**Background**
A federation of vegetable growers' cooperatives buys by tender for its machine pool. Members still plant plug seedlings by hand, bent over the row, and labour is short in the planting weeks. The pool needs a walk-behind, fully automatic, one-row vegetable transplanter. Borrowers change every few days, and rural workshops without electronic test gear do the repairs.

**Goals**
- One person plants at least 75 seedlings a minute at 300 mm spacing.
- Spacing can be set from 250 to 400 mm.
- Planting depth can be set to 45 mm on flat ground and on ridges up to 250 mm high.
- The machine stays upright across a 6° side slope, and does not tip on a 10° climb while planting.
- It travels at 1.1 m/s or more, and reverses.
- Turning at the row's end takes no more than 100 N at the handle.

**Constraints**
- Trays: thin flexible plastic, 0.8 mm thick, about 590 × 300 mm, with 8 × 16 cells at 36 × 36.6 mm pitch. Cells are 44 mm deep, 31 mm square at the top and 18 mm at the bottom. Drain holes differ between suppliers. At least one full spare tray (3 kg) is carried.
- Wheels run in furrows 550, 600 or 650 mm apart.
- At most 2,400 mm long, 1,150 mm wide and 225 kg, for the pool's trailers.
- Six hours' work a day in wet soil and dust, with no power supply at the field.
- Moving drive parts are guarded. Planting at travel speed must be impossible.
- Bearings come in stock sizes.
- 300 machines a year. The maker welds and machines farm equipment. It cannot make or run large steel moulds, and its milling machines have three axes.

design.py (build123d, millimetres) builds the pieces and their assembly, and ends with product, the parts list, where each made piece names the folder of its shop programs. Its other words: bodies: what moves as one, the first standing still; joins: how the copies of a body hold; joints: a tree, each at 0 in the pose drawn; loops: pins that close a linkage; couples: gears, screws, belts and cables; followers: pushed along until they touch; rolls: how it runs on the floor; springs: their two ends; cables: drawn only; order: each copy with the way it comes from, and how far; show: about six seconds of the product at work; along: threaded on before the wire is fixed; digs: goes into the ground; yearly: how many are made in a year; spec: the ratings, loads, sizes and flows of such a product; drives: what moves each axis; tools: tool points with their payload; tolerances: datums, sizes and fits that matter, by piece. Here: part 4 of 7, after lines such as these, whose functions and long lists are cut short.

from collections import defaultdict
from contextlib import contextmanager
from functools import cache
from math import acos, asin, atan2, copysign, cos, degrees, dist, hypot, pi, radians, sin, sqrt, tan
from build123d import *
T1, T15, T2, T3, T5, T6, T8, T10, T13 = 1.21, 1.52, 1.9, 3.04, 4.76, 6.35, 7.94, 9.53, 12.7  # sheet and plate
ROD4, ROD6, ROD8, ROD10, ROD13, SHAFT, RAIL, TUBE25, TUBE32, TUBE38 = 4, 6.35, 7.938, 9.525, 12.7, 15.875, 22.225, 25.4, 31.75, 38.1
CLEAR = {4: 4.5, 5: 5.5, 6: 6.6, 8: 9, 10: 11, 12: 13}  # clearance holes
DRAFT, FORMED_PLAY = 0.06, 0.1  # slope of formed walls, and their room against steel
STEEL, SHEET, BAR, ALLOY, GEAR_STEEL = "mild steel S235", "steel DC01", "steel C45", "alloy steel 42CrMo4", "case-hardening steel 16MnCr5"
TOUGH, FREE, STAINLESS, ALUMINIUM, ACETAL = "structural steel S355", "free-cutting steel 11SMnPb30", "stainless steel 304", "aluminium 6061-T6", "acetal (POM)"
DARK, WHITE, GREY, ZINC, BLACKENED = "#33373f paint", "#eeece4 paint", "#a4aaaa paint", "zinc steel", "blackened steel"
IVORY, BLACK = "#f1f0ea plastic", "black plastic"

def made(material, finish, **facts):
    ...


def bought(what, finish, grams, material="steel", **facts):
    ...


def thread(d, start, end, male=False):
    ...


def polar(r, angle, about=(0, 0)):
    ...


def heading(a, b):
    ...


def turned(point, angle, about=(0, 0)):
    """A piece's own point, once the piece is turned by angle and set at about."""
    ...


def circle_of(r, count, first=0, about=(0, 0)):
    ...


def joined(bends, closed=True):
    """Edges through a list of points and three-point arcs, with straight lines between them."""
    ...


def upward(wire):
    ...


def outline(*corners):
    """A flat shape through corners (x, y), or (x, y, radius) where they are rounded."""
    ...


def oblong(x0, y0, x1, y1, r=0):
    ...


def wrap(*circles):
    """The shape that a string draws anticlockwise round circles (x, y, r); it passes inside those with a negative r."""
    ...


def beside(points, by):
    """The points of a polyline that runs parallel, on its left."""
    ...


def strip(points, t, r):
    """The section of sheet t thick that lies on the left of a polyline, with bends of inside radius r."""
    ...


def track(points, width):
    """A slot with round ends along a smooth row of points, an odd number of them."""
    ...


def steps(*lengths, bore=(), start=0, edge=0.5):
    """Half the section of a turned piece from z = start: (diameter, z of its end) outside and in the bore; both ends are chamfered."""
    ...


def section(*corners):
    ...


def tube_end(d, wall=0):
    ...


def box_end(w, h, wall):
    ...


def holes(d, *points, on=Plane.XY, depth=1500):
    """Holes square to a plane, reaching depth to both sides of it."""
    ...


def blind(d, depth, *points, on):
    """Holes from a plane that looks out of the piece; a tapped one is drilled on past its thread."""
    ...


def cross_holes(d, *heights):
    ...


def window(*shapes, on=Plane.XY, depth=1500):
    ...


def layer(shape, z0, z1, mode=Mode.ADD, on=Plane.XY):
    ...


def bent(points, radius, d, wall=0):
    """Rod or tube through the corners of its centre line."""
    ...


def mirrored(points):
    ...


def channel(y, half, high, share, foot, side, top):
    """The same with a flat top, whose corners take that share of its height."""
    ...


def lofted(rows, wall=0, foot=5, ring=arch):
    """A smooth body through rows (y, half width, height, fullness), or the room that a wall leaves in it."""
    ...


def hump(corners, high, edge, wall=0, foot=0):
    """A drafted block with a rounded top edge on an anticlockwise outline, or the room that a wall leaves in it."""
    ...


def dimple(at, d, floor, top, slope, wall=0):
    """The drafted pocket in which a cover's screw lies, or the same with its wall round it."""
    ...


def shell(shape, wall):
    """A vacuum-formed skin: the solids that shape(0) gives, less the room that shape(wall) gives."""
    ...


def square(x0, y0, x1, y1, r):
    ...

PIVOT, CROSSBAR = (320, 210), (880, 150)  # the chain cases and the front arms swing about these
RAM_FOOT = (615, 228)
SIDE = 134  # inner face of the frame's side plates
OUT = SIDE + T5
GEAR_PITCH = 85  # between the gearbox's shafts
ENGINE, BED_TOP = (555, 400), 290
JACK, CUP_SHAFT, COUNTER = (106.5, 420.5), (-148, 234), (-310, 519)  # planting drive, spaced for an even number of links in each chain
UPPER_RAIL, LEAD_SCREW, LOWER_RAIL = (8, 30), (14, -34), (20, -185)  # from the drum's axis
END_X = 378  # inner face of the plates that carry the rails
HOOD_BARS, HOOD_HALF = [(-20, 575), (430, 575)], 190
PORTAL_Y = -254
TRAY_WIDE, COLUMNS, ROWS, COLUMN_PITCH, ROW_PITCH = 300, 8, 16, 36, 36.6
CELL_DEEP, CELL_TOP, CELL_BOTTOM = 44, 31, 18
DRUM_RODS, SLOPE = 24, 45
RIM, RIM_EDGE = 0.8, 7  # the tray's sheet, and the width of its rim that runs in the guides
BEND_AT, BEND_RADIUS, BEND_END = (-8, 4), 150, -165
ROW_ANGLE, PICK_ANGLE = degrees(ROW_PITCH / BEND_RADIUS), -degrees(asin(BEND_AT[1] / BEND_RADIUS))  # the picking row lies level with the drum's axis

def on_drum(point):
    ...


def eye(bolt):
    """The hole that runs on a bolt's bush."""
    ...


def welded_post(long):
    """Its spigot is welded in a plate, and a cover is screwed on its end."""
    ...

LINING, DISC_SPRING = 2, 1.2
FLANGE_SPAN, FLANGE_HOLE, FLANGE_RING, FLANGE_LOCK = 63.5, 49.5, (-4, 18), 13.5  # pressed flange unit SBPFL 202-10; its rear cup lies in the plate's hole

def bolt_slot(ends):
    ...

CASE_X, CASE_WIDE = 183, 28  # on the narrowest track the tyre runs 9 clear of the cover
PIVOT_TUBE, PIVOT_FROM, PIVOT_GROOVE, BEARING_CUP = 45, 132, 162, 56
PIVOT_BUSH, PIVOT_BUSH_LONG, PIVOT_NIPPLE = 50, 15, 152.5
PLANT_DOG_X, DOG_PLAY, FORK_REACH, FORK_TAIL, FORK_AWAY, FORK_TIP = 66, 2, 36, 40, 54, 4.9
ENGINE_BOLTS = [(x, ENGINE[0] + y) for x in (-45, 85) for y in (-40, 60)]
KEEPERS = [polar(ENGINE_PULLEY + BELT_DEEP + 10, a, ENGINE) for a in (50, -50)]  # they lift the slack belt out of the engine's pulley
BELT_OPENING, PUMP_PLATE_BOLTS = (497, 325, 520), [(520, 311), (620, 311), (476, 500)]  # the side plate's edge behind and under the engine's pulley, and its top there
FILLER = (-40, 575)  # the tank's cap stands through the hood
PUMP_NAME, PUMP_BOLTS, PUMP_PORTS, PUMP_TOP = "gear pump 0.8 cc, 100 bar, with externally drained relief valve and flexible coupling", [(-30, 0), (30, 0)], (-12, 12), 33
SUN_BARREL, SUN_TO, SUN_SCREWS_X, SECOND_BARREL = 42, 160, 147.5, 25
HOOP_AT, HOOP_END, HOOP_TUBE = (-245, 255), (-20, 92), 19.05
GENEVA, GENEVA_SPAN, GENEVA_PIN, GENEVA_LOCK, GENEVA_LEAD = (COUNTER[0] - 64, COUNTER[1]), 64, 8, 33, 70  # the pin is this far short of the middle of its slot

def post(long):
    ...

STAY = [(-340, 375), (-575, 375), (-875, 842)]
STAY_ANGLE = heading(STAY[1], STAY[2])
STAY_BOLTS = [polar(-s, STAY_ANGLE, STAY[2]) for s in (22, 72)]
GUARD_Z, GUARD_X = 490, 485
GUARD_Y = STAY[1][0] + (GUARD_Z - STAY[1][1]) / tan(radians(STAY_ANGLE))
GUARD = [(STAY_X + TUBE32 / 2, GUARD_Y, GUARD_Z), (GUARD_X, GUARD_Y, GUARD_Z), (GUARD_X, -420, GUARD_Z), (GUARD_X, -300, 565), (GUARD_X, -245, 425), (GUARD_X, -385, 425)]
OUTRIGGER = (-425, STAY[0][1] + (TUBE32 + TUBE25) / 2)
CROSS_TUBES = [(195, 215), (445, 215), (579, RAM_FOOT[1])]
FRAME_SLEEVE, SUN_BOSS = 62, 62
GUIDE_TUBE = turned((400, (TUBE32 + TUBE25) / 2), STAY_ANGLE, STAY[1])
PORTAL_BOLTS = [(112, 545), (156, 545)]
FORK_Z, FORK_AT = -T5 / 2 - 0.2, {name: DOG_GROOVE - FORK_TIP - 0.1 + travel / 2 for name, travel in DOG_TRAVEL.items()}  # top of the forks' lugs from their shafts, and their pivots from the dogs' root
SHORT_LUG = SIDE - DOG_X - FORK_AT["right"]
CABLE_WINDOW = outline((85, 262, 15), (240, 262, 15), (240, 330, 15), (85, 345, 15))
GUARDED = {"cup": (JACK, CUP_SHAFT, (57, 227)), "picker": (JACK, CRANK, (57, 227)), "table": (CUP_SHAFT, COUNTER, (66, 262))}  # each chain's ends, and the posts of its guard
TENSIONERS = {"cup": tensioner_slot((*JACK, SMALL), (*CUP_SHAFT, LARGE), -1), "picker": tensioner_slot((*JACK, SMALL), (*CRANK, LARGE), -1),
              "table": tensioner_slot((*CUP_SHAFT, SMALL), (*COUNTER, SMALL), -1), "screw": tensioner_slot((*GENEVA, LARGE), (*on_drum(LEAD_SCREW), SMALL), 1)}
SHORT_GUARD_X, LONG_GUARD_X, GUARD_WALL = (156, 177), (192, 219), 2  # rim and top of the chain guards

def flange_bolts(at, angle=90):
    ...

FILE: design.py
@made(STEEL, DARK)
def make_pump_plate():
    """It shuts the belt's opening. To change the belt it comes off with the pump and the keepers, and the brake block is unbolted; the engine stays"""
    edge, sill, top = BELT_OPENING
    with BuildPart() as p:
        extrude(outline((edge - 13, sill - 28, 8), (640, sill - 28, 8), (640, 470, 30), (580, top, 30), (458, top, 10), (458, 420, 15), (edge - 13, 392, 15)), T5)
        holes(24, ENGINE)
        holes(CLEAR[6], *KEEPERS, *[turned(b, 0, ENGINE) for b in PUMP_BOLTS])
        holes(CLEAR[8], *PUMP_PLATE_BOLTS)
    return p.part


@bought("hexagon weld nut DIN 929 M8", DARK, None, threads=[thread(8, (0, 0, 0), (0, 0, 6.5))])
def make_weld_nut():
    with BuildPart() as p:
        extrude(outline(*circle_of(14 / sqrt(3), 6)), 6.5)
        holes(8, (0, 0))
    return p.part


@made(STEEL, DARK)
def make_pivot_doubler():
    """It takes the chain case's leverage to the two cross tubes."""
    reach = PIVOT[0] - CROSS_TUBES[0][0]
    with BuildPart() as p:
        extrude(wrap((-reach, 5, 22), (0, 0, 42), (reach, 5, 22), (0, 0, 42)), T10)
        holes(FRAME_SLEEVE + 0.3, (0, 0))
    return p.part


@bought("rubber edge trim for 5 mm plate", "black rubber", None, "rubber EPDM")
def make_edge_trim():
    """Its lips stand closer than the plate is thick, and grip it."""
    grown = lambda by: Face(CABLE_WINDOW.outer_wire().offset_2d(by))
    with BuildPart() as p:
        layer(grown(6), -2, T5 + 2)
        window(grown(-2))
        layer(Face(grown(8).outer_wire(), [CABLE_WINDOW.outer_wire()]), 0.2, T5 - 0.2, Mode.SUBTRACT)
    return p.part


@made(STEEL, DARK)
def make_short_guard_post():
    with BuildPart() as p:
        welded_post(SHORT_GUARD_X[1] - GUARD_WALL - OUT)
    return p.part


@made(STEEL, DARK)
def make_long_guard_post():
    with BuildPart() as p:
        welded_post(LONG_GUARD_X[1] - GUARD_WALL - OUT)
    return p.part


@made(TOUGH, DARK)
def make_cross_tube():
    with BuildPart() as p:
        layer(box_end(TUBE38, TUBE38, 3), -SIDE, SIDE)
    return p.part


@made(STEEL, DARK)
def make_gearbox_lug():
    """Drawn from the output shaft, for the rear one."""
    face = CROSS_TUBES[0][0] + TUBE38 / 2 - PIVOT[0]
    with BuildPart() as p:
        extrude(outline((face, -13), (-83, -13, 3), (-83, GEAR_PITCH + 13, 3), (face, GEAR_PITCH + 13, 8)), T10)
        holes(8, (-90, 0), (-90, GEAR_PITCH))
    return p.part


@made(TOUGH, DARK)
def make_ram_lug():
    face = CROSS_TUBES[2][0] + TUBE38 / 2 - RAM_FOOT[0]
    with BuildPart() as p:
        extrude(outline((face, -16), (16, -16, 15), (16, 16, 15), (face, 16)), T10)
        holes(18, (0, 0))
    return p.part


@made(STEEL, DARK)
def make_engine_bed():
    with BuildPart() as p:
        layer(strip([(492, BED_TOP - 22), (492, BED_TOP - T3), (660, BED_TOP - T3), (660, BED_TOP - 22)], T3, T3), -SIDE, SIDE)
        holes(CLEAR[8], *[(y, x) for x, y in ENGINE_BOLTS], on=Plane.XZ)
    return p.part


@made(STEEL, DARK)
def make_frame_sleeve():
    with BuildPart() as p:
        revolve(steps((FRAME_SLEEVE, CASE_X - 0.3), bore=[(PIVOT_BUSH, CASE_X - 0.3)], start=PIVOT_FROM))
        cross_holes(8, PIVOT_GROOVE)
        layer(Pos(0, PIVOT_NIPPLE) * tube_end(6), 0, 40, Mode.SUBTRACT, Plane.YZ)
    return p.part


@made(STEEL, DARK)
def make_sun_boss():
    with BuildPart() as p:
        revolve(steps((SUN_BOSS, SUN_TO - 2), bore=[(SUN_BARREL + 0.05, SUN_TO - 2)], start=SIDE))
        for on, d in ((Plane.YZ, 8), (Plane.XZ, 6)):
            layer(Pos(0, SUN_SCREWS_X) * tube_end(d), 0, 40, Mode.SUBTRACT, on)
    return p.part


def fork_lug(reach, *corners):
    extrude(outline((reach + 11, -11, 10), (reach + 11, 12, 10), *corners), T6)
    holes(6, (reach, 0))


@made(STEEL, DARK)
def make_short_fork_lug():
    with BuildPart() as p:
        fork_lug(SHORT_LUG, (0, 22), (0, -11))
    return p.part


@made(STEEL, DARK)
def make_long_fork_lug():
    with BuildPart() as p:
        fork_lug(SIDE - PLANT_DOG_X + FORK_AT["planting"], (70, 38, 15), (0, 46), (0, 14), (56, 14, 10), (84, -11, 8))
    return p.part


@made(STEEL, DARK)
def make_handle_stay():
    with BuildPart() as p:
        bent([(0, *c) for c in STAY], 80, TUBE32, 2)
        holes(ROD13 + 0.2, *STAY_BOLTS, on=Plane.YZ)
    return p.part


@made(STEEL, DARK)
def make_stay_sleeve():
    """Welded through the tube, so that a bolt does not crush it. Two more stand on the hood's bar, as sockets for the rack."""
    with BuildPart() as p:
        revolve(steps((ROD13, TUBE32), bore=[(8.4, TUBE32)], edge=0.2))
    return p.part


@made(STEEL, DARK)
def make_stay_tie():
    with BuildPart() as p:
        layer(box_end(TUBE25, TUBE25, 1.5), -OUT - TUBE32, 206)
    return p.part


@made(STEEL, DARK)
def make_right_guard():
    with BuildPart() as p:
        bent(GUARD, 40, TUBE25, 2)
    return p.part


@made(STEEL, DARK)
def make_left_guard():
    with BuildPart() as p:
        bent(mirrored(GUARD), 40, TUBE25, 2)
    return p.part


def tube_plug(d, wall=2):
    """0.2 tight in its tube"""
    r = d / 2 - wall
    revolve(section((0, 3), (d / 2, 3, 2), (d / 2, 0), (r + 0.1, 0), (r + 0.1, -10), (r - 1, -12), (r - 2, -12), (r - 2, 0), (0, 0)))


@bought("tube end plug 19.05", BLACK, 2, "TPE")
def make_hoop_plug():
    with BuildPart() as p:
        tube_plug(HOOP_TUBE, 1.5)
    return p.part


@bought("tube end plug 25.4", BLACK, 3, "TPE")
def make_guard_plug():
    with BuildPart() as p:
        tube_plug(TUBE25)
    return p.part


@bought("tube end plug 31.75", BLACK, 5, "TPE")
def make_stay_plug():
    with BuildPart() as p:
        tube_plug(TUBE32)
    return p.part


@made(STEEL, DARK)
def make_outrigger():
    with BuildPart() as p:
        layer(box_end(TUBE25, TUBE25, 2), -END_X, END_X)
    return p.part


DRIVE_COVER_POSTS = [(-570, 535), (-505, 535)]
DRIVE_SCREWS, DRIVE_SCREW_OUT, DRIVE_TAB_DROP = [(-621, 587), (-287, 599)], 40, 27  # two more screws hold the cover from above, on tabs


def end_plate(*top):
    y, z = OUTRIGGER
    extrude(outline((y - 25, z - 18, 6), (y + 20, z - 18, 6), *top, (-690, GUARD_Z + TUBE25 / 2, 4), (GUARD_Y + 30, GUARD_Z + TUBE25 / 2, 10), (-548, 408, 15)), T5)
    holes(CLEAR[8], on_drum(UPPER_RAIL), on_drum(LOWER_RAIL))


@made(STEEL, DARK)
def make_right_end_plate():
    with BuildPart() as p:
        end_plate((-385, 448, 15), (-226, 448, 10), (-214, 500, 30), (-222, 590, 20), (-400, 596, 20), (-478, 700, 15), (-572, 700, 15), (-590, 590, 15), (-672, 575, 25))
        holes(22, on_drum(LEAD_SCREW), GENEVA)
        holes(FLANGE_HOLE, COUNTER)
        bolt_slot(TENSIONERS["screw"])
        holes(CLEAR[6], *flange_bolts(COUNTER), *DRIVE_COVER_POSTS, *[(y, z - DRIVE_TAB_DROP) for y, z in DRIVE_SCREWS])
    return p.part


@made(STEEL, DARK)
def make_left_end_plate():
    with BuildPart() as p:
        end_plate((-455, 600, 30), (-490, 680, 15), (-535, 680, 15), (-570, 560, 30), (-690, 530, 10))
        holes(FLANGE_HOLE, on_drum(LEAD_SCREW))
        holes(CLEAR[6], *flange_bolts(on_drum(LEAD_SCREW), 0))
    return p.part


TROUGH, TROUGH_X = [(-480, 504), (-446, 452), (-230, 452), (-218, 504)], END_X + T5 + 74  # it closes the drive cover from below


@made(SHEET, DARK)
def make_geneva_trough():
    with BuildPart() as p:
        layer(strip(TROUGH, T2, 3), END_X + T5, TROUGH_X)
        holes(6, *[(y, TROUGH_X - 14) for y in (-420, -260)], on=Plane.XZ)  # drains
    return p.part


@made(SHEET, DARK)
def make_geneva_shield():
    with BuildPart() as p:
        extrude(outline(*[(*c, 3) for c in beside(TROUGH, -1)[0]]), T2)
    return p.part


@made(STEEL, DARK)
def make_hood_bar():
    with BuildPart() as p:
        layer(tube_end(SHAFT), -HOOD_HALF, HOOD_HALF)
        for s in (1, -1):
            blind(8, 20, (0, 0), on=Plane((0, 0, s * HOOD_HALF), z_dir=(0, 0, s)))
    return p.part


@made(STEEL, DARK)
def make_portal_lug():
    with BuildPart() as p:
        extrude(oblong(PORTAL_BOLTS[0][0] - 11, 530, PORTAL_BOLTS[1][0] + 9, 562, 4), T6)
        holes(6, *PORTAL_BOLTS)
    return p.part


RACK_X, RACK_Z, RACK_FRONT, PORTAL_TOP = 95, 808, HOOD_BARS[1][0], 722


# the spacing control's box, at the right rear corner; a foot beside it takes the knocks
BOX_X, BOX_TOP, BOX_LOW, CORNER_BOSS, GUARD_LUG = (386, 456), 432, 374, (-530, 424), -468
BOX_FRONT, BOX_REAR = GUARD_Y + TUBE25 / 2, GUARD_Y - 22
BOX_SECTION = [(BOX_REAR, BOX_LOW), (BOX_REAR, BOX_TOP - 14), (BOX_REAR + 16, BOX_TOP), (BOX_FRONT, BOX_TOP)]  # inside
SPACING_SCREW, KNOB_STUD, KNOB_GAP, KNOB_LEVER = (430, 398), 30, 12, (58, 205)  # the screw's x and z, its length and its travel; the lever's length and bearing


@made(STEEL, DARK)
def make_corner_bracket():
    """It hangs from the guard as the box's front and ends, and holds the cable's casing. Drawn in the side view."""
    (left, right), front, top = BOX_X, BOX_FRONT + T3, GUARD_Z + 8
    with BuildPart() as p:
        layer(strip([(BOX_REAR, right), (BOX_FRONT, right), (BOX_FRONT, left), (BOX_REAR, left)], T3, T3), -BOX_TOP, -BOX_LOW, on=Plane.XZ)
        layer(outline(*[(*c, r) for c, r in zip(BOX_SECTION, (0, 3, 3))], (front, BOX_TOP), (front, BOX_LOW)), left - T3, right + T3, Mode.INTERSECT)
        layer(outline((BOX_TOP, left + 6), (top, left + 6, 6), (top, right - 24, 6), (BOX_TOP, right - 6)), BOX_FRONT, front, on=Plane.YZ)
        holes(ROD13 + 0.2, SPACING_SCREW[::-1], on=Plane.YZ)
    return p.part


@made(SHEET, DARK)
def make_control_box():
    """Open below, where the cable is hooked to the knob's screw."""
    with BuildPart() as p:
        layer(strip(BOX_SECTION, T2, 3), BOX_X[0] - T3, BOX_X[1] + T3)
        holes(CLEAR[8], SPACING_SCREW[::-1], on=Plane.YZ)
    return p.part


@made(STEEL, ZINC)
def make_spacing_lever():
    """It is locked on the screw under the knob, and winds it round."""
    with BuildPart() as p:
        extrude(wrap((0, 0, 10), (20, 0, 4)), T6)
        extrude(wrap((14, 0, 3.5), (KNOB_LEVER[0], 0, 5.5)), T6)
        holes(8, (0, 0))
    return p.part


@made(STEEL, GREY)
def make_stand_foot():
    with BuildPart() as p:
        layer(strip([(BOX_X[1] + T3, BOX_LOW + 38), (BOX_X[1] + 50, BOX_LOW + 38), (BOX_X[1] + 50, BOX_LOW)], T3, 6), 0, 30)
    return p.part


@made(STEEL, GREY)
def make_corner_boss():
    with BuildPart() as p:
        layer(tube_end(TUBE25, 2), END_X + T5, GUARD_X - 6)
    return p.part


@made(SHEET, DARK)
def make_guard_plate():
    """It fills the corner of the guard under the drive cover."""
    with BuildPart() as p:
        extrude(outline((END_X + T5, GUARD_Y), (GUARD_X, GUARD_Y, 40), (GUARD_X, TROUGH[0][0] - 14, 3), (END_X + T5, TROUGH[0][0] - 14)), T2)
    return p.part


@made(STEEL, DARK)
def make_guard_lug():
    with BuildPart() as p:
        extrude(outline((-22, -8, 3), (22, -8, 3), (18, 46, 16), (-18, 46, 16)), T5)
        window(wrap((0, 20, 5), (0, 32, 5)))
    return p.part


# ================================================================ handle and controls
HANDLE_X, HANDLE_Y, HANDLE_Z, BEAM_Y = 274, -1200, 880, -895
BEAM_REAR = BEAM_Y - TUBE25 / 2
HANDLE = [(HANDLE_X, BEAM_REAR, HANDLE_Z), (HANDLE_X, HANDLE_Y, HANDLE_Z), (-HANDLE_X, HANDLE_Y, HANDLE_Z), (-HANDLE_X, BEAM_REAR, HANDLE_Z)]
CONSOLE_RIM, CONSOLE_HIGH, CONSOLE_WALL, CONSOLE_HALF = 854, 68, 2, 304
CONSOLE_SCREWS, POD_SCREW, BRIDGE_SCREWS, BRIDGE_TOP = (-972, -1060), (-201.6, -1002, 900), [(-165, -892), (95, -892)], 65
LEVER_PIVOT, GRIP_PIVOT, LEVER_STOP, LEVER_EYE = (-975, 835), (-1062, 846), (26, 0), 10.3
GUIDE_AT, GUIDE_TILT, GUIDE_X = (-975, 650), 28, (-110, 258)  # the lower guide's rear edge
GUIDE_PIVOT, GUIDE_TOP, GUIDE_SCREWS = (95, -45), 24, [(-15, 42), (-15, 100)]  # in the guide's own plane
GUIDE_LEVER = turned(GUIDE_PIVOT, GUIDE_TILT, GUIDE_AT)
GRIP_EYE, SHORT_EYE, CABLE_EYE, LONG_EYE, CABLE_STOP = (0, -35), (0, -27), (0, -40), (0, -83), 52  # from each lever's pivot, to give its cable's stroke
# While the planting lever is on, a latch lies in a notch of the gear lever, which is there in low gear only: so nothing is planted in high gear or reverse
LATCH_PIVOT, LATCH_TAIL, LATCH_SWING, LATCH_SECTOR, LATCH_NOTCH = (-52, 10), polar(30, 122), 20, 38, 205  # from the gear lever's pivot, but the tail from the latch's own


@made(STEEL, WHITE)
def make_handle_loop():
    with BuildPart() as p:
        bent(HANDLE, 2 * TUBE25, TUBE25, 1.5)
    return p.part


@made(STEEL, WHITE)
def make_handle_beam():
    with BuildPart() as p:
        layer(box_end(TUBE25, TUBE32, 2), -HANDLE_X - 14, HANDLE_X + 14)
    return p.part


@made(TOUGH, WHITE)
def make_handle_lug():
    """It goes right round the beam, and is welded to all four of its walls."""
    rear, front, top, neck = BEAM_Y - 23, BEAM_Y + 23, HANDLE_Z + 26, CONSOLE_RIM - 3
    at_stay = lambda along, off, k: turned((along, off), STAY_ANGLE, STAY_BOLTS[k])
    with BuildPart() as p:
        extrude(outline((front, top, 10), (rear, top, 10), (rear, neck, 30), (*at_stay(-16, 16, 1), 14), (*at_stay(-16, -16, 1), 14), (*at_stay(4, -22, 0), 12), (front, neck - 4, 8)), T5)
        window(Pos(BEAM_Y, HANDLE_Z) * oblong(-TUBE25 / 2 - 0.1, -TUBE32 / 2 - 0.1, TUBE25 / 2 + 0.1, TUBE32 / 2 + 0.1, 4))
        holes(CLEAR[8], *STAY_BOLTS)
    return p.part


CONSOLE_POST = (CONSOLE_HALF - DRAFT * (HANDLE_Z - CONSOLE_RIM) - CONSOLE_WALL - HANDLE_X) / hypot(1, DRAFT) - TUBE25 / 2 - FORMED_PLAY


def on_handle(side, y):
    """On the handle's tube, square to the console's drafted wall."""
    return Plane((side * HANDLE_X, y, HANDLE_Z), x_dir=(0, 1, 0), z_dir=(side, 0, DRAFT)).offset(TUBE25 / 2)


@made(STEEL, WHITE)
def make_console_post():
    with BuildPart() as p:
        revolve(steps((ROD13, CONSOLE_POST)))
        holes(6, (0, 0))
    return p.part


@made(STEEL, WHITE)
def make_bridge_post():
    with BuildPart() as p:
        revolve(steps((ROD13, CONSOLE_RIM + BRIDGE_TOP - CONSOLE_WALL - FORMED_PLAY), start=HANDLE_Z + TUBE32 / 2))
        holes(6, (0, 0))
    return p.part


@made(STEEL, WHITE)
def make_console_tab():
    _, y, z = POD_SCREW
    with BuildPart() as p:
        extrude(outline((BEAM_REAR, HANDLE_Z - 11), (BEAM_REAR, HANDLE_Z + 11), (y - 9, z + 10, 8), (y - 9, z - 9, 8)), T5)
        holes(6, (y, z))
    return p.part


@made(STEEL, WHITE)
def make_lever_bracket():
    """Drawn about the lever's pivot; the pin in it ends the lever's swing."""
    y, z = BEAM_REAR - LEVER_PIVOT[0], HANDLE_Z - LEVER_PIVOT[1]
    with BuildPart() as p:
        extrude(outline((-26, -26, 12), (20, -28, 20), (45, -50, 8), (y, -50, 6), (y, z + 12), (-26, 15, 12)), T5)
        holes(LEVER_EYE, (0, 0))
        holes(ROD8 + 0.2, LEVER_STOP)
    return p.part


def lever_hub(swing, eyes, r):
    """With an eye for each cable, and an arc slot for the stop pin."""
    slot = [turned(LEVER_STOP, -swing[1] + (swing[1] - swing[0]) * f) for f in (0, 0.5, 1)]
    extrude(wrap((0, 0, r), *[(*at, 9.5) for at in slot]), T5)
    extrude(wrap((0, 0, r), (*eyes[0], 6.5)), T5)
    holes(5, *eyes)
    window(track(slot, ROD8 + 0.16))


def hand_lever(swing, *line, knob=14, eyes=(CABLE_EYE,), tip=8):
    """A flat arm along a line of points from the pivot, as it stands; it tapers to its tip, where the knob goes on."""
    line = [(0, 0), *line]
    line.insert(-1, polar(knob + 2, heading(line[-1], line[-2]), line[-1]))
    edge = lambda halves: [beside(line, by)[0][k] for k, by in enumerate(halves)]
    bend = len(line) - 3
    front, back = edge([-9, *[-8] * bend, -tip / 2, -tip / 2]), edge([9, *[4] * bend, tip / 2, tip / 2])
    extrude(outline(*[(*c, 14 * (0 < k <= bend)) for k, c in enumerate(front)], *[(*c, 8 * (0 < k <= bend)) for k, c in enumerate(back)][::-1]), T5)
    lever_hub(swing, eyes, 22)
    holes(LEVER_EYE, (0, 0))


SWINGS = {"main clutch": (0, 30), "planting clutch": (-22, 0), "lift": (-14, 14), "throttle": (-12, 12), "gear": (-19, 19), "depth": (-14, 10), "grip": (-22, 0)}
MAIN_TIP = polar(205, 108)
# The three small levers are round stalks, each welded in the fork of a hub plate: the stalk's bearing, and where it starts
STALKS, STALK_LONG, STALK_FORK, BALL_KNOB, BALL_SOCKET = {"planting clutch": (136, 30), "lift": (113, 42), "throttle": (76, 28)}, 62, 14, 22, 14
PLANT_STALK = [(0, 0, 0), (112, 0, 0), (112, 0, -42)]  # its end is bent to the left, as a handle
GEAR_TIP, DEPTH_TIP = [(-40, 88), (-112, 130)], [(-40, 88), (-105, 100)]


@made(ALLOY, ZINC)
def make_main_clutch_lever():
    with BuildPart() as p:
        hand_lever(SWINGS["main clutch"], MAIN_TIP, knob=40, eyes=(CABLE_EYE, SHORT_EYE))
    return p.part


def forked_hub(name, eyes=(CABLE_EYE,)):
    (angle, start), half = STALKS[name], ROD8 / 2 + 0.05
    extrude(Rot(0, 0, angle) * outline((0, -13), (start + STALK_FORK, -9, 2), (start + STALK_FORK, 9, 2), (0, 13)), T5)
    lever_hub(SWINGS[name], eyes, 22)
    window(Rot(0, 0, angle) * oblong(start, -half, start + 2 * STALK_FORK, half))
    holes(LEVER_EYE, (0, 0))


@made(TOUGH, ZINC)
def make_planting_lever():
    with BuildPart() as p:
        forked_hub("planting clutch", (CABLE_EYE, SHORT_EYE))
    return p.part


@made(TOUGH, ZINC)
def make_lift_lever():
    with BuildPart() as p:
        forked_hub("lift")
    return p.part


@made(TOUGH, ZINC)
def make_throttle_lever():
    with BuildPart() as p:
        forked_hub("throttle")
    return p.part


@made(TOUGH, ZINC)
def make_planting_stalk():
    with BuildPart() as p:
        bent(PLANT_STALK, 12, ROD8)
    return p.part


@made(TOUGH, ZINC)
def make_lever_stalk():
    with BuildPart() as p:
        layer(tube_end(ROD8), 0, STALK_LONG, on=Plane.YZ)
    return p.part


@made(ALLOY, ZINC)
def make_gear_lever():
    with BuildPart() as p:
        hand_lever(SWINGS["gear"], *GEAR_TIP, knob=40, eyes=[LONG_EYE])
        extrude(tube_end(2 * LATCH_SECTOR, LATCH_SECTOR - 15) & outline((0, 0), *[polar(60, LATCH_NOTCH + a) for a in (-27, 27)]), T5)
        window(wrap((*polar(LATCH_SECTOR - 3, LATCH_NOTCH), 3.4), (*polar(LATCH_SECTOR + 6, LATCH_NOTCH + 2), 4.6)))
    return p.part


@made(ALLOY, ZINC)
def make_gear_latch():
    """Drawn about the gear lever's pivot, with its tooth in the notch."""
    spine = [(*polar(LATCH_SECTOR - 3, LATCH_NOTCH), 3), (*polar(LATCH_SECTOR + 7, LATCH_NOTCH), 3.5), (*LATCH_PIVOT, 10), (*turned(LATCH_TAIL, 0, LATCH_PIVOT), 6.5)]
    with BuildPart() as p:
        for ends in zip(spine, spine[1:]):
            extrude(wrap(*ends), T5)
        holes(eye(6), LATCH_PIVOT)
        holes(5, spine[-1][:2])
    return p.part


@made(ALLOY, ZINC)
def make_depth_lever():
    with BuildPart() as p:
        hand_lever(SWINGS["depth"], *DEPTH_TIP, tip=6.6)
    return p.part


@made(STEEL, "black paint")
def make_grip_lever():
    with BuildPart() as p:
        extrude(outline((8, 6), (-60, -4, 80), (-112, -28, 80), (-146, -72, 2), (-140, -75, 2), (-104, -38, 70), (-56, -20, 70), (8, -20)), T5)
        lever_hub(SWINGS["grip"], [GRIP_EYE], 13)
        holes(eye(6), (0, 0))
    return p.part


@made(STEEL, WHITE)
def make_grip_bracket():
    top = HANDLE_Z - TUBE25 / 2 - GRIP_PIVOT[1]
    with BuildPart() as p:
        extrude(outline((-16, top), (-12, -12, 8), (45, GRIP_EYE[1] - 10, 8), (68, GRIP_EYE[1] - 10, 6), (68, 0, 6), (40, top)), T5)
        holes(6.4, (0, 0))
        holes(ROD8 + 0.2, LEVER_STOP)
    return p.part


def knob_socket(deep):
    """0.3 tight on the lever."""
    layer(oblong(-3.85, 0.15 - T5 / 2, 3.85, T5 / 2 - 0.15), 0, deep, Mode.SUBTRACT)


@bought("push-on lever grip, tapered, 28 x 85", "#c8324a plastic", 35, "TPE")
def make_red_grip():
    with BuildPart() as p:
        revolve(section((0, 0), (8, 0), (15, 85, 7), (0, 85)))
        knob_socket(40)
    return p.part


@bought("push-on lever grip, slim, 20 x 70", "#8e2c44 plastic", 20, "TPE")
def make_slim_grip():
    with BuildPart() as p:
        revolve(section((0, 0), (7, 0), (11, 70, 6), (0, 70)))
        knob_socket(40)
    return p.part

@bought("push-on ball knob 22 for 8 rod", "#4a4d55 plastic", 6, "TPE")
def make_ball_knob():
    with BuildPart() as p:
        Sphere(BALL_KNOB / 2, align=(Align.CENTER, Align.CENTER, Align.MIN))
        layer(tube_end(ROD8 - 0.3), -1, BALL_SOCKET, Mode.SUBTRACT)
    return p.part


def panel_knob(d, high, stem):
    revolve(section((0, -28), (9, -28), (9, -CONSOLE_WALL), (stem / 2, -CONSOLE_WALL), (stem / 2, 0), (d / 2 + 2, 0), (d / 2 + 2, 3), (d / 2, 4), (d / 2 - 1, high, 3), (0, high)))


@bought("rotary engine stop switch, snap-in, 2 leads", "#2a2d33 plastic", 40, "PA6")
def make_stop_switch():
    with BuildPart() as p:
        panel_knob(34, 26, 16.8)
    return p.part


@bought("push-pull cable knob, snap-in", "#2a2d33 plastic", 20, "PA6")
def make_pull_knob():
    with BuildPart() as p:
        panel_knob(20, 20, 16.8)
    return p.part


@bought("cable control knob 25 with M8 x 30 screw and swivel nipple", "white plastic", 22, "steel", threads=[thread(8, (0, 0, 0), (0, 0, -KNOB_STUD), True)])
def make_white_knob():
    with BuildPart() as p:
        revolve(section((0, -KNOB_STUD), (4, -KNOB_STUD), (4, 0), (8, 0), (13, 7, 4), (13, 18, 8), (0, 18)))
    return p.part


@bought("recoil starter handle", "#55555a plastic", 40, "PP")
def make_starter_handle():
    with BuildPart() as p:
        layer(oblong(-45, 10, 45, 28, 6), -10, 10, on=Plane.XZ)
        revolve(steps((16, 12), edge=0))
        revolve(steps((8.3, 9), edge=0), mode=Mode.SUBTRACT)
    return p.part


STARTER_STAY = [(GUARD_X - (TUBE25 + ROD8) / 2, -282, 500), (GUARD_X - (TUBE25 + ROD8) / 2, -282, 590), (GUARD_X - (TUBE25 + ROD8) / 2, -320, 650)]


@made(STEEL, DARK)
def make_starter_stay():
    with BuildPart() as p:
        bent(STARTER_STAY, 20, ROD8)
    return p.part


@made(STEEL, DARK)
def make_guide_bracket():
    """Drawn in the lower guide's plane, about the lever's pivot."""
    tube = turned((GUIDE_TUBE[0] - GUIDE_LEVER[0], GUIDE_TUBE[1] - GUIDE_LEVER[1]), -GUIDE_TILT)
    under = GUIDE_TOP - CONSOLE_WALL - T6 - GUIDE_PIVOT[1]
    with BuildPart() as p:
        extrude(outline((-66, under), (-66, -6, 10), (-20, -28, 12), (45, LONG_EYE[1] - 10, 8), (tube[0] + 24, LONG_EYE[1] - 10, 8), (tube[0] + 24, 41, 8), (18, 41, 3), (18, under)), T5)
        window(Pos(*tube) * Rot(0, 0, STAY_ANGLE - GUIDE_TILT) * oblong(-12.9, -12.9, 12.9, 12.9, 2))
        holes(LEVER_EYE, (0, 0))
        holes(6.4, LATCH_PIVOT)
        holes(ROD8 + 0.2, LEVER_STOP)
    return p.part


@made(STEEL, DARK)
def make_guide_tab():
    with BuildPart() as p:
        extrude(oblong(-22, 29, 0, 113, 3), T6)
        holes(6, *GUIDE_SCREWS)
    return p.part


# ================================================================ covers and racks
HOOD_RIM, HOOD_WALL, HOOD_REAR = 535, 2.2, PORTAL_Y + T2 + 0.5
HOOD_DECK = [(-262, 188, 161, 0.11), (-215, 194.5, 163, 0.11), (-120, 196.5, 166, 0.11), (0, 196.5, 168.7, 0.11), (125, 196, 170, 0.11), (260, 193, 161, 0.11), (440, 186, 134, 0.13)]  # y, half width, height, and the shoulder's share of it
HOOD_BONNET = [(350, 180, 132, 0.14), (378, 190.5, 151, 0.14), (410, 195.3, 160, 0.14), (480, 196, 160, 0.16), (600, 195, 146, 0.2), (740, 189, 116, 0.32), (825, 176, 80, 0.5), (872, 153, 40, 0.7), (892, 130, 14, 0.9)]
HOOD_NOSE = 884
DOME_RIM, DOME_HALF, DOME_FRONT, DOME_WALL = 672, 150, 95, 1.8
DOME_SCREWS, DOME_TONGUE = [(-28, 118), (28, 118)], 30.5  # the tongue lies under the hood
DOME_ROWS = [(-262, 128, 62, 3), (-215, 144, 92, 3), (-140, 150, 106, 3), (-40, 150, 100, 3), (40, 142, 68, 3), (85, 122, 32, 3), (104, 100, 10, 3)]
SHELF_Z, SHELF_X, SHELF_Y, SHELF_HIGH, SHELF_WALL = 642, (212, 388), (-135, 485), 12, 2.5
SHELF_BOLT_X = (250, 350)
FILLER_WINDOW = Pos(*FILLER) * oblong(-32, -32, 32, 32, 28)
HOOD_WINDOW, SHELF_WINDOW = oblong(-DOME_HALF, -300, DOME_HALF, DOME_FRONT, 60), oblong(-55, SHELF_Y[1] - 150, 55, SHELF_Y[1] - 70, 15)


def hood(wall=0, foot=0):
    """Flat flanks and a crisp shoulder; the deck falls toward the front, and the engine's bonnet steps up from it."""
    return lofted(HOOD_DECK, wall, foot + 5, channel).fuse(lofted(HOOD_BONNET, wall, foot + 4, channel)).solid()


@made("ASA", IVORY)
def make_hood():
    with BuildPart() as p:
        shell(hood, HOOD_WALL)
        layer(oblong(-250, HOOD_REAR, 250, HOOD_NOSE), 0, 250, Mode.INTERSECT)
        window(HOOD_WINDOW, FILLER_WINDOW)
        holes(14, (RACK_X, RACK_FRONT), (-RACK_X, RACK_FRONT))
        holes(16.5, *[(y, z - HOOD_RIM) for y, z in HOOD_BARS], on=Plane.YZ)
        holes(CLEAR[6], *DOME_SCREWS)
    return p.part


def dome(wall=0, foot=0):
    crown = lofted(DOME_ROWS, wall, foot + 5).split(Plane.XZ.offset(2 + wall - DOME_ROWS[-1][0]))
    return crown.fuse(hump(square(-48, 50, 48, 136, 12), DOME_TONGUE, 4, wall, foot + 2))


@made("PC", "#3b3233 plastic")
def make_smoked_cover():
    with BuildPart() as p:
        shell(dome, DOME_WALL)
        layer(oblong(-250, HOOD_REAR, 250, 140), 0, 250, Mode.INTERSECT)
        holes(CLEAR[6], *DOME_SCREWS)
    return p.part


@bought("rubber washer 16 x 28 x 3", "black rubber", None, "rubber EPDM")
def make_hood_pad():
    with BuildPart() as p:
        extrude(tube_end(28, 6), 3)
    return p.part


PORTAL_BOLT_X = 55


@made(SHEET, WHITE)
def make_portal():
    """It closes the hood beside the picker's opening and carries the rack; drawn in the side view."""
    with BuildPart() as p:
        layer(strip([(PORTAL_Y, HOOD_RIM - 2), (PORTAL_Y, PORTAL_TOP), (PORTAL_Y - 30, PORTAL_TOP)][::-1], T2, 3), -200, 200)
        half = [(88, HOOD_RIM - 2), (189, HOOD_RIM - 2, 4), (179, 695, 18), (116, 695, 4), (116, 740)]
        layer(outline(*[(z, x, *r) for x, z, *r in half], *[(z, -x, *r) for x, z, *r in half[::-1]], (700, -88, 6), (700, 88, 6)), -400, 0, Mode.INTERSECT, Plane.YZ)
        holes(CLEAR[6], *[(z, s * x) for x, z in PORTAL_BOLTS for s in (1, -1)], on=Plane.YZ)
        holes(CLEAR[6], *[(PORTAL_Y - 18, s * PORTAL_BOLT_X) for s in (1, -1)], on=Plane.XZ)
    return p.part


RACK_FOOT = PORTAL_TOP + T2
RACK_ROD = [(PORTAL_Y - 18, RACK_FOOT + T3), (PORTAL_Y - 18, RACK_FOOT + 22), (-215, RACK_Z), (RACK_FRONT, RACK_Z), (RACK_FRONT, HOOD_BARS[1][1] + SHAFT / 2)]
TRAY_Y, LOOP_HALF, LOOP_LONG = 18, 228, 5 * ROW_PITCH
LOOPS = (TRAY_Y - 3 * ROW_PITCH, TRAY_Y + 6 * ROW_PITCH)  # the cross rods lie between the rows of cells
RACK_LOOP = [(0, 0, 0), (LOOP_HALF, 0, 0), (LOOP_HALF, LOOP_LONG, 0), (0, LOOP_LONG, 0)]


@made(STEEL, WHITE)
def make_rack_foot():
    with BuildPart() as p:
        extrude(oblong(-RACK_X - 15, -12, RACK_X + 15, 12, 4), T3)
        holes(CLEAR[6], (PORTAL_BOLT_X, 0), (-PORTAL_BOLT_X, 0))
    return p.part


@made(TOUGH, WHITE)
def make_rack_rod():
    with BuildPart() as p:
        bent([(0, *c) for c in RACK_ROD], 16, ROD8)
    return p.part


@made(STEEL, WHITE)
def make_rack_loop():
    with BuildPart() as p:
        bent(RACK_LOOP, 16, ROD8)
    return p.part


def shelf(wall=0, foot=0):
    half, (rear, front) = (SHELF_X[1] - SHELF_X[0]) / 2, SHELF_Y
    raised = [hump(square(4 - half, front - 34, half - 4, front - 4, 10), 32, 8, wall, foot)]
    raised += [hump(square(x - 9, rear + y0, x + 9, front - y1, 7), SHELF_HIGH + 5, 4, wall, foot) for x, y0, y1 in ((14 - half, 8, 20), (half - 14, 8, 20), (22, 60, 200), (-22, 60, 200))]
    return hump(square(-half, rear, half, front, 14), SHELF_HIGH, 5, wall, foot).fuse(*raised)


@made("ASA", "#e0607a plastic")
def make_shelf():
    with BuildPart() as p:
        shell(shelf, SHELF_WALL)
        window(SHELF_WINDOW)
        holes(CLEAR[6], *[(x - sum(SHELF_X) / 2, y) for x in SHELF_BOLT_X for y in (HOOD_BARS[0][0], HOOD_BARS[1][0])])
    return p.part


SHELF_ARM_X, SHELF_UNDER = 197, SHELF_Z - 8
SHELF_RAIL = [(205, 30, 528), (205, -118, 528), (205, -158, SHELF_UNDER + ROD8 / 2), (402, -158, SHELF_UNDER + ROD8 / 2), (402, 445, SHELF_UNDER + ROD8 / 2)]
SIDE_WIRE = [(-402 - (ROD8 + ROD4) / 2, 135, SHELF_UNDER - 10), (-402 - (ROD8 + ROD4) / 2, 135, 810), (-402 - (ROD8 + ROD4) / 2, 68, 912), (-402 - (ROD8 + ROD4) / 2, -400, 938)]


@made(TOUGH, WHITE)
def make_shelf_arm():
    """x out from the machine's middle, y up."""
    with BuildPart() as p:
        layer(strip([(SHELF_ARM_X + T6, HOOD_BARS[0][1] - 22), (SHELF_ARM_X + T6, SHELF_UNDER - T6), (410, SHELF_UNDER - T6)], T6, 11), -ROD13, ROD13)
        holes(CLEAR[8], (HOOD_BARS[0][1], 0), on=Plane.YZ)
        holes(6, *[(x, 0) for x in SHELF_BOLT_X], on=Plane.XZ)
    return p.part


@made(STEEL, WHITE)
def make_right_shelf_rail():
    with BuildPart() as p:
        bent(SHELF_RAIL, 14, ROD8)
    return p.part


@made(STEEL, WHITE)
def make_left_shelf_rail():
    with BuildPart() as p:
        bent(mirrored(SHELF_RAIL), 14, ROD8)
    return p.part


@made(STEEL, WHITE)
def make_side_wire():
    with BuildPart() as p:
        bent(SIDE_WIRE, 10, ROD4)
    return p.part


LEFT_POD, RIGHT_POD = [(-CONSOLE_HALF, -1104, 18), (-196, -1104, 18), (-196, -862, 12), (-CONSOLE_HALF, -862, 45)], [(140, -1110, 18), (CONSOLE_HALF, -1110, 24), (CONSOLE_HALF, -862, 50), (140, -862, 12)]
BRIDGE = [(-866, -10), (-870, BRIDGE_TOP, 12), (-905, BRIDGE_TOP, 20), (-1002, 30, 8), (-1006, -10)]
BRIDGE_SLOPE, CONSOLE_BLEND = heading(BRIDGE[3], BRIDGE[2]), 7  # the bridge flows into both pods
LEVER_X = {"main clutch": -240, "planting clutch": 175, "lift": 226, "throttle": -100}  # middles of the levers
KNOB_X, KNOB_UP = {"choke": -6, "stop": 44, "fuel": 94}, 48
CONSOLE_WINDOWS = [oblong(LEVER_X[n] - left, y0, LEVER_X[n] + right, y1, 7.5) for n, left, right, y0, y1 in
                   (("main clutch", 10, 10, -1086, -925), ("planting clutch", 9, 11, -1080, -925), ("lift", 16, 28, -1065, -930), ("lift", 0, 48, -985, -930), ("throttle", 14, 62, -985, -925))]
CONSOLE_NOTCHES = [(s * HANDLE_X - inward, -1125, s * HANDLE_X + 14, -1090, HANDLE_Z - CONSOLE_RIM + up) for s, inward, up in ((1, 24, 26), (-1, 14, 14))]  # for the handle


def on_bridge(x):
    return Plane((x, *turned((KNOB_UP, 0), BRIDGE_SLOPE, (BRIDGE[3][0], CONSOLE_RIM + BRIDGE[3][1]))), x_dir=(1, 0, 0), z_dir=(0, *polar(1, BRIDGE_SLOPE + 90)))


def console(wall=0, foot=0):
    points = beside([c[:2] for c in BRIDGE], wall)[0]
    bridge = Solid.extrude(Plane.YZ.offset(-230) * outline(*[(*q, c[2] - wall) if len(c) > 2 else q for q, c in zip(points, BRIDGE)]), (400, 0, 0))
    body = bridge.fuse(*[hump(pod, CONSOLE_HIGH, 10, wall, foot) for pod in (LEFT_POD, RIGHT_POD)]).solid()
    corners = [min(body.edges(), key=lambda e: (e.center() - Vector(x, BRIDGE[4][0], 12)).length) for x in (LEFT_POD[1][0], RIGHT_POD[0][0])]
    return body.fillet(CONSOLE_BLEND + wall, corners)


@made("ASA", IVORY)
def make_console():
    with BuildPart() as p:
        shell(console, CONSOLE_WALL)
        layer(oblong(-400, -1200, 400, -800), 0, 100, Mode.INTERSECT)
        window(*CONSOLE_WINDOWS)
        for *corners, high in CONSOLE_NOTCHES:
            layer(oblong(*corners), -1, high, Mode.SUBTRACT)
        holes(CLEAR[6], *BRIDGE_SCREWS)
        holes(CLEAR[6], (POD_SCREW[1], POD_SCREW[2] - CONSOLE_RIM), on=Plane.YZ.offset(POD_SCREW[0]), depth=8)
        for x in KNOB_X.values():
            holes(17, (0, 0), on=Plane(Pos(0, 0, -CONSOLE_RIM) * on_bridge(x).location), depth=10)
        for s in (1, -1):
            for y in CONSOLE_SCREWS:
                holes(CLEAR[6], (0, 0), on=Plane(Pos(0, 0, -CONSOLE_RIM) * on_handle(s, y).offset(CONSOLE_POST).location), depth=8)
    return p.part


GUIDE_LEVER_X = {"depth": 40, "gear": 205}
GUIDE_WINDOWS = [*[oblong(x - 8, 10, x + 12, 126, 9) for x in GUIDE_LEVER_X.values()], oblong(GUIDE_LEVER_X["gear"], 70, GUIDE_LEVER_X["gear"] + 30, 120, 12), oblong(-80, 45, -40, 110, 10)]
GUIDE_LONG, GUIDE_SKIRT, GUIDE_RIM = 150, 15, 9  # the skirt hangs below the guide's plane; a raised rim runs round its front and both ends, and widens to a pod on the left
GUIDE_NOTCHES = [(x - 14, GUIDE_LONG - 14, x + 14, GUIDE_LONG + 10, GUIDE_SKIRT) for x in GUIDE_LEVER_X.values()]  # for the brackets


def lever_guide(wall=0, foot=0):
    (left, right), top = GUIDE_X, GUIDE_SKIRT + GUIDE_TOP
    rim = [(left + 2, 2, 22), (-14, 2, 12), (-14, GUIDE_LONG - 22, 8), (right - 20, GUIDE_LONG - 22, 8), (right - 20, 16, 8), (right - 2, 16, 8), (right - 2, GUIDE_LONG - 2, 22), (left + 2, GUIDE_LONG - 2, 22)]
    return hump(square(left, 0, right, GUIDE_LONG, 24), top, 8, wall, foot).fuse(hump(rim, top + GUIDE_RIM, 5, wall, foot))


@made("ASA", IVORY)
def make_lever_guide():
    with BuildPart() as p:
        shell(lever_guide, CONSOLE_WALL)
        window(*GUIDE_WINDOWS)
        for *corners, high in GUIDE_NOTCHES:
            layer(oblong(*corners), -1, high, Mode.SUBTRACT)
        holes(CLEAR[6], *[(x - T5 / 2 - LINING + v, u) for x in GUIDE_LEVER_X.values() for v, u in GUIDE_SCREWS])
    return p.part


DRIVE_COVER_X, DRIVE_RIM, DRIVE_HALF, DRIVE_WALL = END_X + T5, 505, 80, 2.2
DRIVE_ROWS = [(-10, -695, 70), (25, -691, 68), (55, -682, 64), (76, -660, 54), (90, -628, 38), (108, -603, 24), (135, -585, 18)]  # height, rear end, its corners
DRIVE_TOWER = [(-390, -20, 0), (-470, 209, 22), (-586, 209, 22), (-612, -20, 0)]
DRIVE_POST = DRIVE_HALF + 1 - DRAFT * (DRIVE_COVER_POSTS[0][1] - DRIVE_RIM)


def drive_cover(wall=0, foot=0):
    """Two covers back to back, as they are formed: a tower, a low rear end that flows into it, and a lobe over the Geneva drive."""
    rings, spine = [], Edge.make_spline(DRIVE_ROWS)
    for k in range(15):
        (z, rear, r), (dz, dy, _) = spine @ (k / 14), spine % (k / 14)
        z, rear = z - wall * dy / hypot(dy, dz), rear + wall * dz / hypot(dy, dz)
        half = DRIVE_HALF - DRAFT * z - wall
        ring = outline((-half, rear, r - wall), (half, rear, r - wall), (half, -500 - 0.2 * z - wall, 8 - wall), (-half, -500 - 0.2 * z - wall, 8 - wall))
        rings.append((Pos(0, 0, z) * ring).outer_wire())
    tower = Solid.extrude(Plane.YZ.offset(-100) * outline(*[(*q, max(c[2] - wall, 0)) for q, c in zip(beside([c[:2] for c in DRIVE_TOWER], wall)[0], DRIVE_TOWER)]), (200, 0, 0))
    tower &= Solid.extrude(Plane.XZ.offset(800) * outline(*[(s * (DRIVE_HALF + 1 - DRAFT * z - wall), z, 0) for s, z in ((-1, -8 - foot), (1, -8 - foot), (1, 220), (-1, 220))]), (0, 700, 0))
    tower = tower.fillet(11 - wall, [e for e in tower.edges() if abs(e.center().X) > 50 and e.center().Z > 0])
    (y, seat), (_, lobe) = DRIVE_SCREWS
    low_end = Solid.make_loft(rings).cut(*[dimple((s * DRIVE_SCREW_OUT, y), 19, seat - DRIVE_RIM, 125, 78, wall) for s in (1, -1)])
    low_end = low_end.fillet(3 - wall, [e for f in low_end.faces().filter_by(GeomType.CONE) for e in f.edges().filter_by(GeomType.BSPLINE)])
    return tower.fuse(low_end, hump(square(2 - DRIVE_HALF, -480, DRIVE_HALF - 2, -216, 24), lobe - DRIVE_RIM, 16, wall, foot + 5))


@made("ASA", IVORY)
def make_drive_cover():
    with BuildPart() as p:
        shell(drive_cover, DRIVE_WALL)
        layer(oblong(0, -800, 100, 0), 0, 250, Mode.INTERSECT)
        holes(CLEAR[6], *[(y, z - DRIVE_RIM) for y, z in DRIVE_COVER_POSTS], on=Plane.YZ)
        for y, z in DRIVE_SCREWS:
            holes(CLEAR[6], (DRIVE_SCREW_OUT - FORMED_PLAY, y), on=Plane.XY.offset(z - DRIVE_RIM), depth=4)
    return p.part


@made(FREE, ZINC)
def make_drive_cover_post():
    with BuildPart() as p:
        post(DRIVE_POST - DRIVE_WALL - 0.4)
    return p.part


@made(STEEL, ZINC)
def make_drive_cover_tab():
    """x out from the end plate, y up from its screw's head."""
    top = -DRIVE_WALL - FORMED_PLAY
    with BuildPart() as p:
        layer(strip([(DRIVE_SCREW_OUT + 9, top), (0, top), (0, -DRIVE_TAB_DROP - 9)], T5, T5), -9, 9)
        holes(CLEAR[6], (-DRIVE_TAB_DROP, 0), on=Plane.YZ)
        holes(6, (DRIVE_SCREW_OUT, 0), on=Plane.XZ)
    return p.part


def chain_guard(name, small, bulge, large, x, wall, foot):
    """From one sprocket along x to the other, with these half widths at its ends, and a bulge to one side over the tensioner."""
    long = dist(*GUARDED[name][:2])
    low, high = [[(-33, s * small, small - 2), *[(long / 2 - 10, bulge, 150)] * (s * bulge > 0), (long + large - 3, s * large, 0.9 * large)] for s in (-1, 1)]
    return hump(low + high[::-1], x[1] - x[0], 5, wall, foot)


def short_guard(wall=0, foot=0):
    return chain_guard("cup", 30, -61, 56, SHORT_GUARD_X, wall, foot)


def picker_guard(wall=0, foot=0):
    return chain_guard("picker", 30, 61, 56, SHORT_GUARD_X, wall, foot)


def long_guard(wall=0, foot=0):
    return chain_guard("table", 33, -52, 36, LONG_GUARD_X, wall, foot)


def key_window(name, hand):
    """A key reaches the tensioner's screw through it."""
    start, end, _ = GUARDED[name]
    ends = [turned((y - start[0], z - start[1]), -heading(start, end)) for y, z in TENSIONERS[name]]
    return wrap(*[(u, hand * v, 6) for u, v in ends])


SHORT_GUARD_WINDOWS = [*[Pos(x, 0) * oblong(-r, -r, r, r, r - 1) for x, r in ((0, 18), (dist(JACK, CUP_SHAFT), 25))], key_window("cup", 1)]
PICKER_GUARD_WINDOWS = [SHORT_GUARD_WINDOWS[0], key_window("picker", -1)]
LONG_GUARD_SLOT = Pos(dist(CUP_SHAFT, COUNTER), 0) * oblong(-10, -10, 50, 10, 9)


@made("ABS", BLACK)
def make_short_chain_guard():
    """For the cup's chain; the table's sprocket passes through its larger opening."""
    with BuildPart() as p:
        shell(short_guard, GUARD_WALL)
        window(*SHORT_GUARD_WINDOWS)
        holes(CLEAR[6], *[(x, 0) for x in GUARDED["cup"][2]])
    return p.part


@made("ABS", BLACK)
def make_picker_chain_guard():
    with BuildPart() as p:
        shell(picker_guard, GUARD_WALL)
        window(*PICKER_GUARD_WINDOWS)
        holes(CLEAR[6], *[(x, 0) for x in GUARDED["picker"][2]])
    return p.part


@made("ABS", BLACK)
def make_long_chain_guard():
    """Its slot comes off over the counter shaft."""
    with BuildPart() as p:
        shell(long_guard, GUARD_WALL)
        window(LONG_GUARD_SLOT)
        holes(CLEAR[6], *[(x, 0) for x in GUARDED["table"][2]])
    return p.part


# ================================================================ trays and seedlings
def tray_cells(rows):
    """Sinks rows of cells into the sheet; z out of the tray."""
    cell = lambda less: Solid.make_loft([(Pos(0, 0, z) * oblong(less - w / 2, less - w / 2, w / 2 - less, w / 2 - less)).outer_wire() for z, w in ((less - CELL_DEEP, CELL_BOTTOM), (less / 2, CELL_TOP))])
    for shape, mode in ((cell(0), Mode.ADD), (cell(RIM), Mode.SUBTRACT)):
        add([at * Pos(COLUMN_PITCH * (k - (COLUMNS - 1) / 2), 0) * shape for at in rows for k in range(COLUMNS)], mode=mode)


# The tray on the table is one flexible sheet. It is drawn in two parts, the rows in the bend and those on the slope, so that each can move on by a row as the drum feeds it
TRAY_NAME, BENT = "cell tray 590 x 300, 128 cells, running round the drum", 4
FLAT_ROWS = [Pos(0, ROW_PITCH * (k - (ROWS - 1) / 2)) for k in range(ROWS)]
BENT_ROWS = [Pos(0, 0, -BEND_RADIUS) * Rot(SLOPE - PICK_ANGLE - k * ROW_ANGLE, 0, 0) * Pos(0, 0, BEND_RADIUS) for k in range(BENT)]  # from where the bend begins, with y up the slope
SLOPE_ROWS = [Pos(0, k * ROW_PITCH - radians(SLOPE - PICK_ANGLE) * BEND_RADIUS) for k in range(BENT, ROWS)]


def parting_line(by):
    """Between the two parts: across the sheet between two rows, and across each edge of the rim half a row up the slope."""
    half, inner, between = TRAY_WIDE / 2, TRAY_WIDE / 2 - RIM_EDGE - by, SLOPE_ROWS[0].position.Y - ROW_PITCH / 2
    right = [(inner, between + by), (inner, ROW_PITCH / 2 + by), (half, ROW_PITCH / 2 + by)]
    return [(-x, y) for x, y in right[::-1]] + right


@bought("cell tray 590 x 300, 128 cells", "#1c1d20 plastic", 150, "PS", prop=True)
def make_spare_tray():
    with BuildPart() as p:
        layer(oblong(-TRAY_WIDE / 2, -ROWS * ROW_PITCH / 2, TRAY_WIDE / 2, ROWS * ROW_PITCH / 2), -RIM, 0)
        tray_cells(FLAT_ROWS)
    return p.part


@bought(TRAY_NAME, "#1c1d20 plastic", 112, "PS", flexible=True)
def make_table_tray():
    top = SLOPE_ROWS[-1].position.Y + ROW_PITCH / 2
    with BuildPart() as p:
        layer(outline(*parting_line(0.05), (TRAY_WIDE / 2, top), (-TRAY_WIDE / 2, top)), -RIM, 0)
        tray_cells(SLOPE_ROWS)
    return p.part


@bought(TRAY_NAME, "#1c1d20 plastic", 38, "PS", flexible=True)
def make_table_tray_bend():
    wound = SLOPE - PICK_ANGLE + ROW_ANGLE / 2
    arc = lambda r: [polar(r, 90 + wound * f, (0, -BEND_RADIUS)) for f in (0, 0.5, 1)]
    with BuildPart() as p:
        layer(upward(joined([arc(BEND_RADIUS - 0.05), arc(BEND_RADIUS - RIM)[::-1]])), -TRAY_WIDE / 2, TRAY_WIDE / 2, on=Plane.YZ)
        layer(outline(*parting_line(0), (TRAY_WIDE / 2, 0), (-TRAY_WIDE / 2, 0)), -RIM, -0.05)
        tray_cells(BENT_ROWS)
    return p.part


@bought("row of eight plug seedlings", "#93cf45 plastic", 150, "foam", prop=True)
def make_seedling_row():
    """The plugs fill their cells, and the leaves of neighbours touch."""
    plug = Solid.make_loft([(Pos(0, 0, z) * oblong(-w / 2, -w / 2, w / 2, w / 2)).outer_wire() for z, w in ((0.8 - CELL_DEEP, CELL_BOTTOM - 1.8), (-2, CELL_TOP - 2.6))])
    leaf = lambda long: Solid.extrude(outline((-1.5, -8), (1.5, -8), (2, 0.4 * long), (13, 0.62 * long), (10, 0.9 * long), (0, long), (-10, 0.9 * long), (-13, 0.62 * long), (-2, 0.4 * long)), (0, 0, 1.5))
    with BuildPart() as p:
        for k in range(COLUMNS):
            at = Pos(COLUMN_PITCH * (k - (COLUMNS - 1) / 2), 0)
            add(at * plug)
            for n, (lean, fan) in enumerate(((78, 24), (90, 3), (102, -24))):
                inward = 12 - abs(fan) if k in (0, COLUMNS - 1) and fan * (3.5 - k) > 0 else 0
                add(at * Pos(3 * (1 - n) * -1, 3 * (1 - n)) * Rot(lean, 0, 0) * Rot(0, 0, (0 if inward else fan) + (k * 5 + n * 3) % 7 - 3) * leaf(52 + (k * 11 + n * 7) % 17))
        add(Solid.make_box(COLUMN_PITCH * (COLUMNS - 1), 8, 2, Plane((-COLUMN_PITCH * (COLUMNS - 1) / 2, -4, 3))))
    return p.part


# ================================================================ where each copy stands, in the order of assembly
# Screws in tapped holes get thread locker, and pins, bushes, cams and the rotary cases get grease; neither is drawn
UP, DOWN, RIGHT, LEFT, FORE, AFT = (0, 0, 1), (0, 0, -1), (1, 0, 0), (-1, 0, 0), (0, 1, 0), (0, -1, 0)
SIDES = {1: "right", -1: "left"}
places, bodies, joins, order = defaultdict(list), {"frame": []}, [], [[]]


def across(x, at=(0, 0), angle=0):
    """For a piece drawn in the side view."""
    return Plane.YZ.offset(x).location * Pos(*at) * Rot(0, 0, angle)


def outward(side, x, at=(0, 0), angle=0):
    """The same, with the piece's z pointing out of that side."""
    return across(side * x, at, angle) * Rot(90 - 90 * side, 0, 0)


def facing(point, z_dir, x_dir=None):
    return Plane(point, x_dir=x_dir, z_dir=z_dir).location


def point_of(at, *local):
    return tuple(round(v, 3) for v in (at * Pos(*local)).position)


def way_of(at, *local):
    return tuple(round(v, 4) for v in (at * Pos(*(local or UP))).position - at.position)


FLIP = Rot(180, 0, 0)


def way_in(way, travel):
    """A word for what is laid in place, a list of straight moves, or one direction."""
    return {"in_place": way} if isinstance(way, str) else {"path": way} if isinstance(way, list) else {"from": way, "travel": travel}


def put(name, at, body="frame", way=None, with_last=False, travel=60, **fixed):
    """One copy, which comes from way (its own z, if none is named) and is fixed to others by weld=, press= and so on."""
    places[name].append(at)
    copy = f"{name}-{len(places[name])}"
    bodies.setdefault(body, []).append(copy)
    for how, others in fixed.items():
        joins.extend([copy, other, how] for other in ([others] if isinstance(others, str) else others))
    if with_last:
        order[-1][-1]["put"].append(copy)
    else:
        order[-1].append({"put": [copy], **way_in(way or way_of(at), travel)})
    return copy


@contextmanager
def group(name, way, travel=60):
    """What is built on the bench, and then goes on as one."""
    order.append([])
    yield
    done = order.pop()
    order[-1] += [{"group": name, "steps": done}, {"put": ["@" + name], **way_in(way, travel)}]
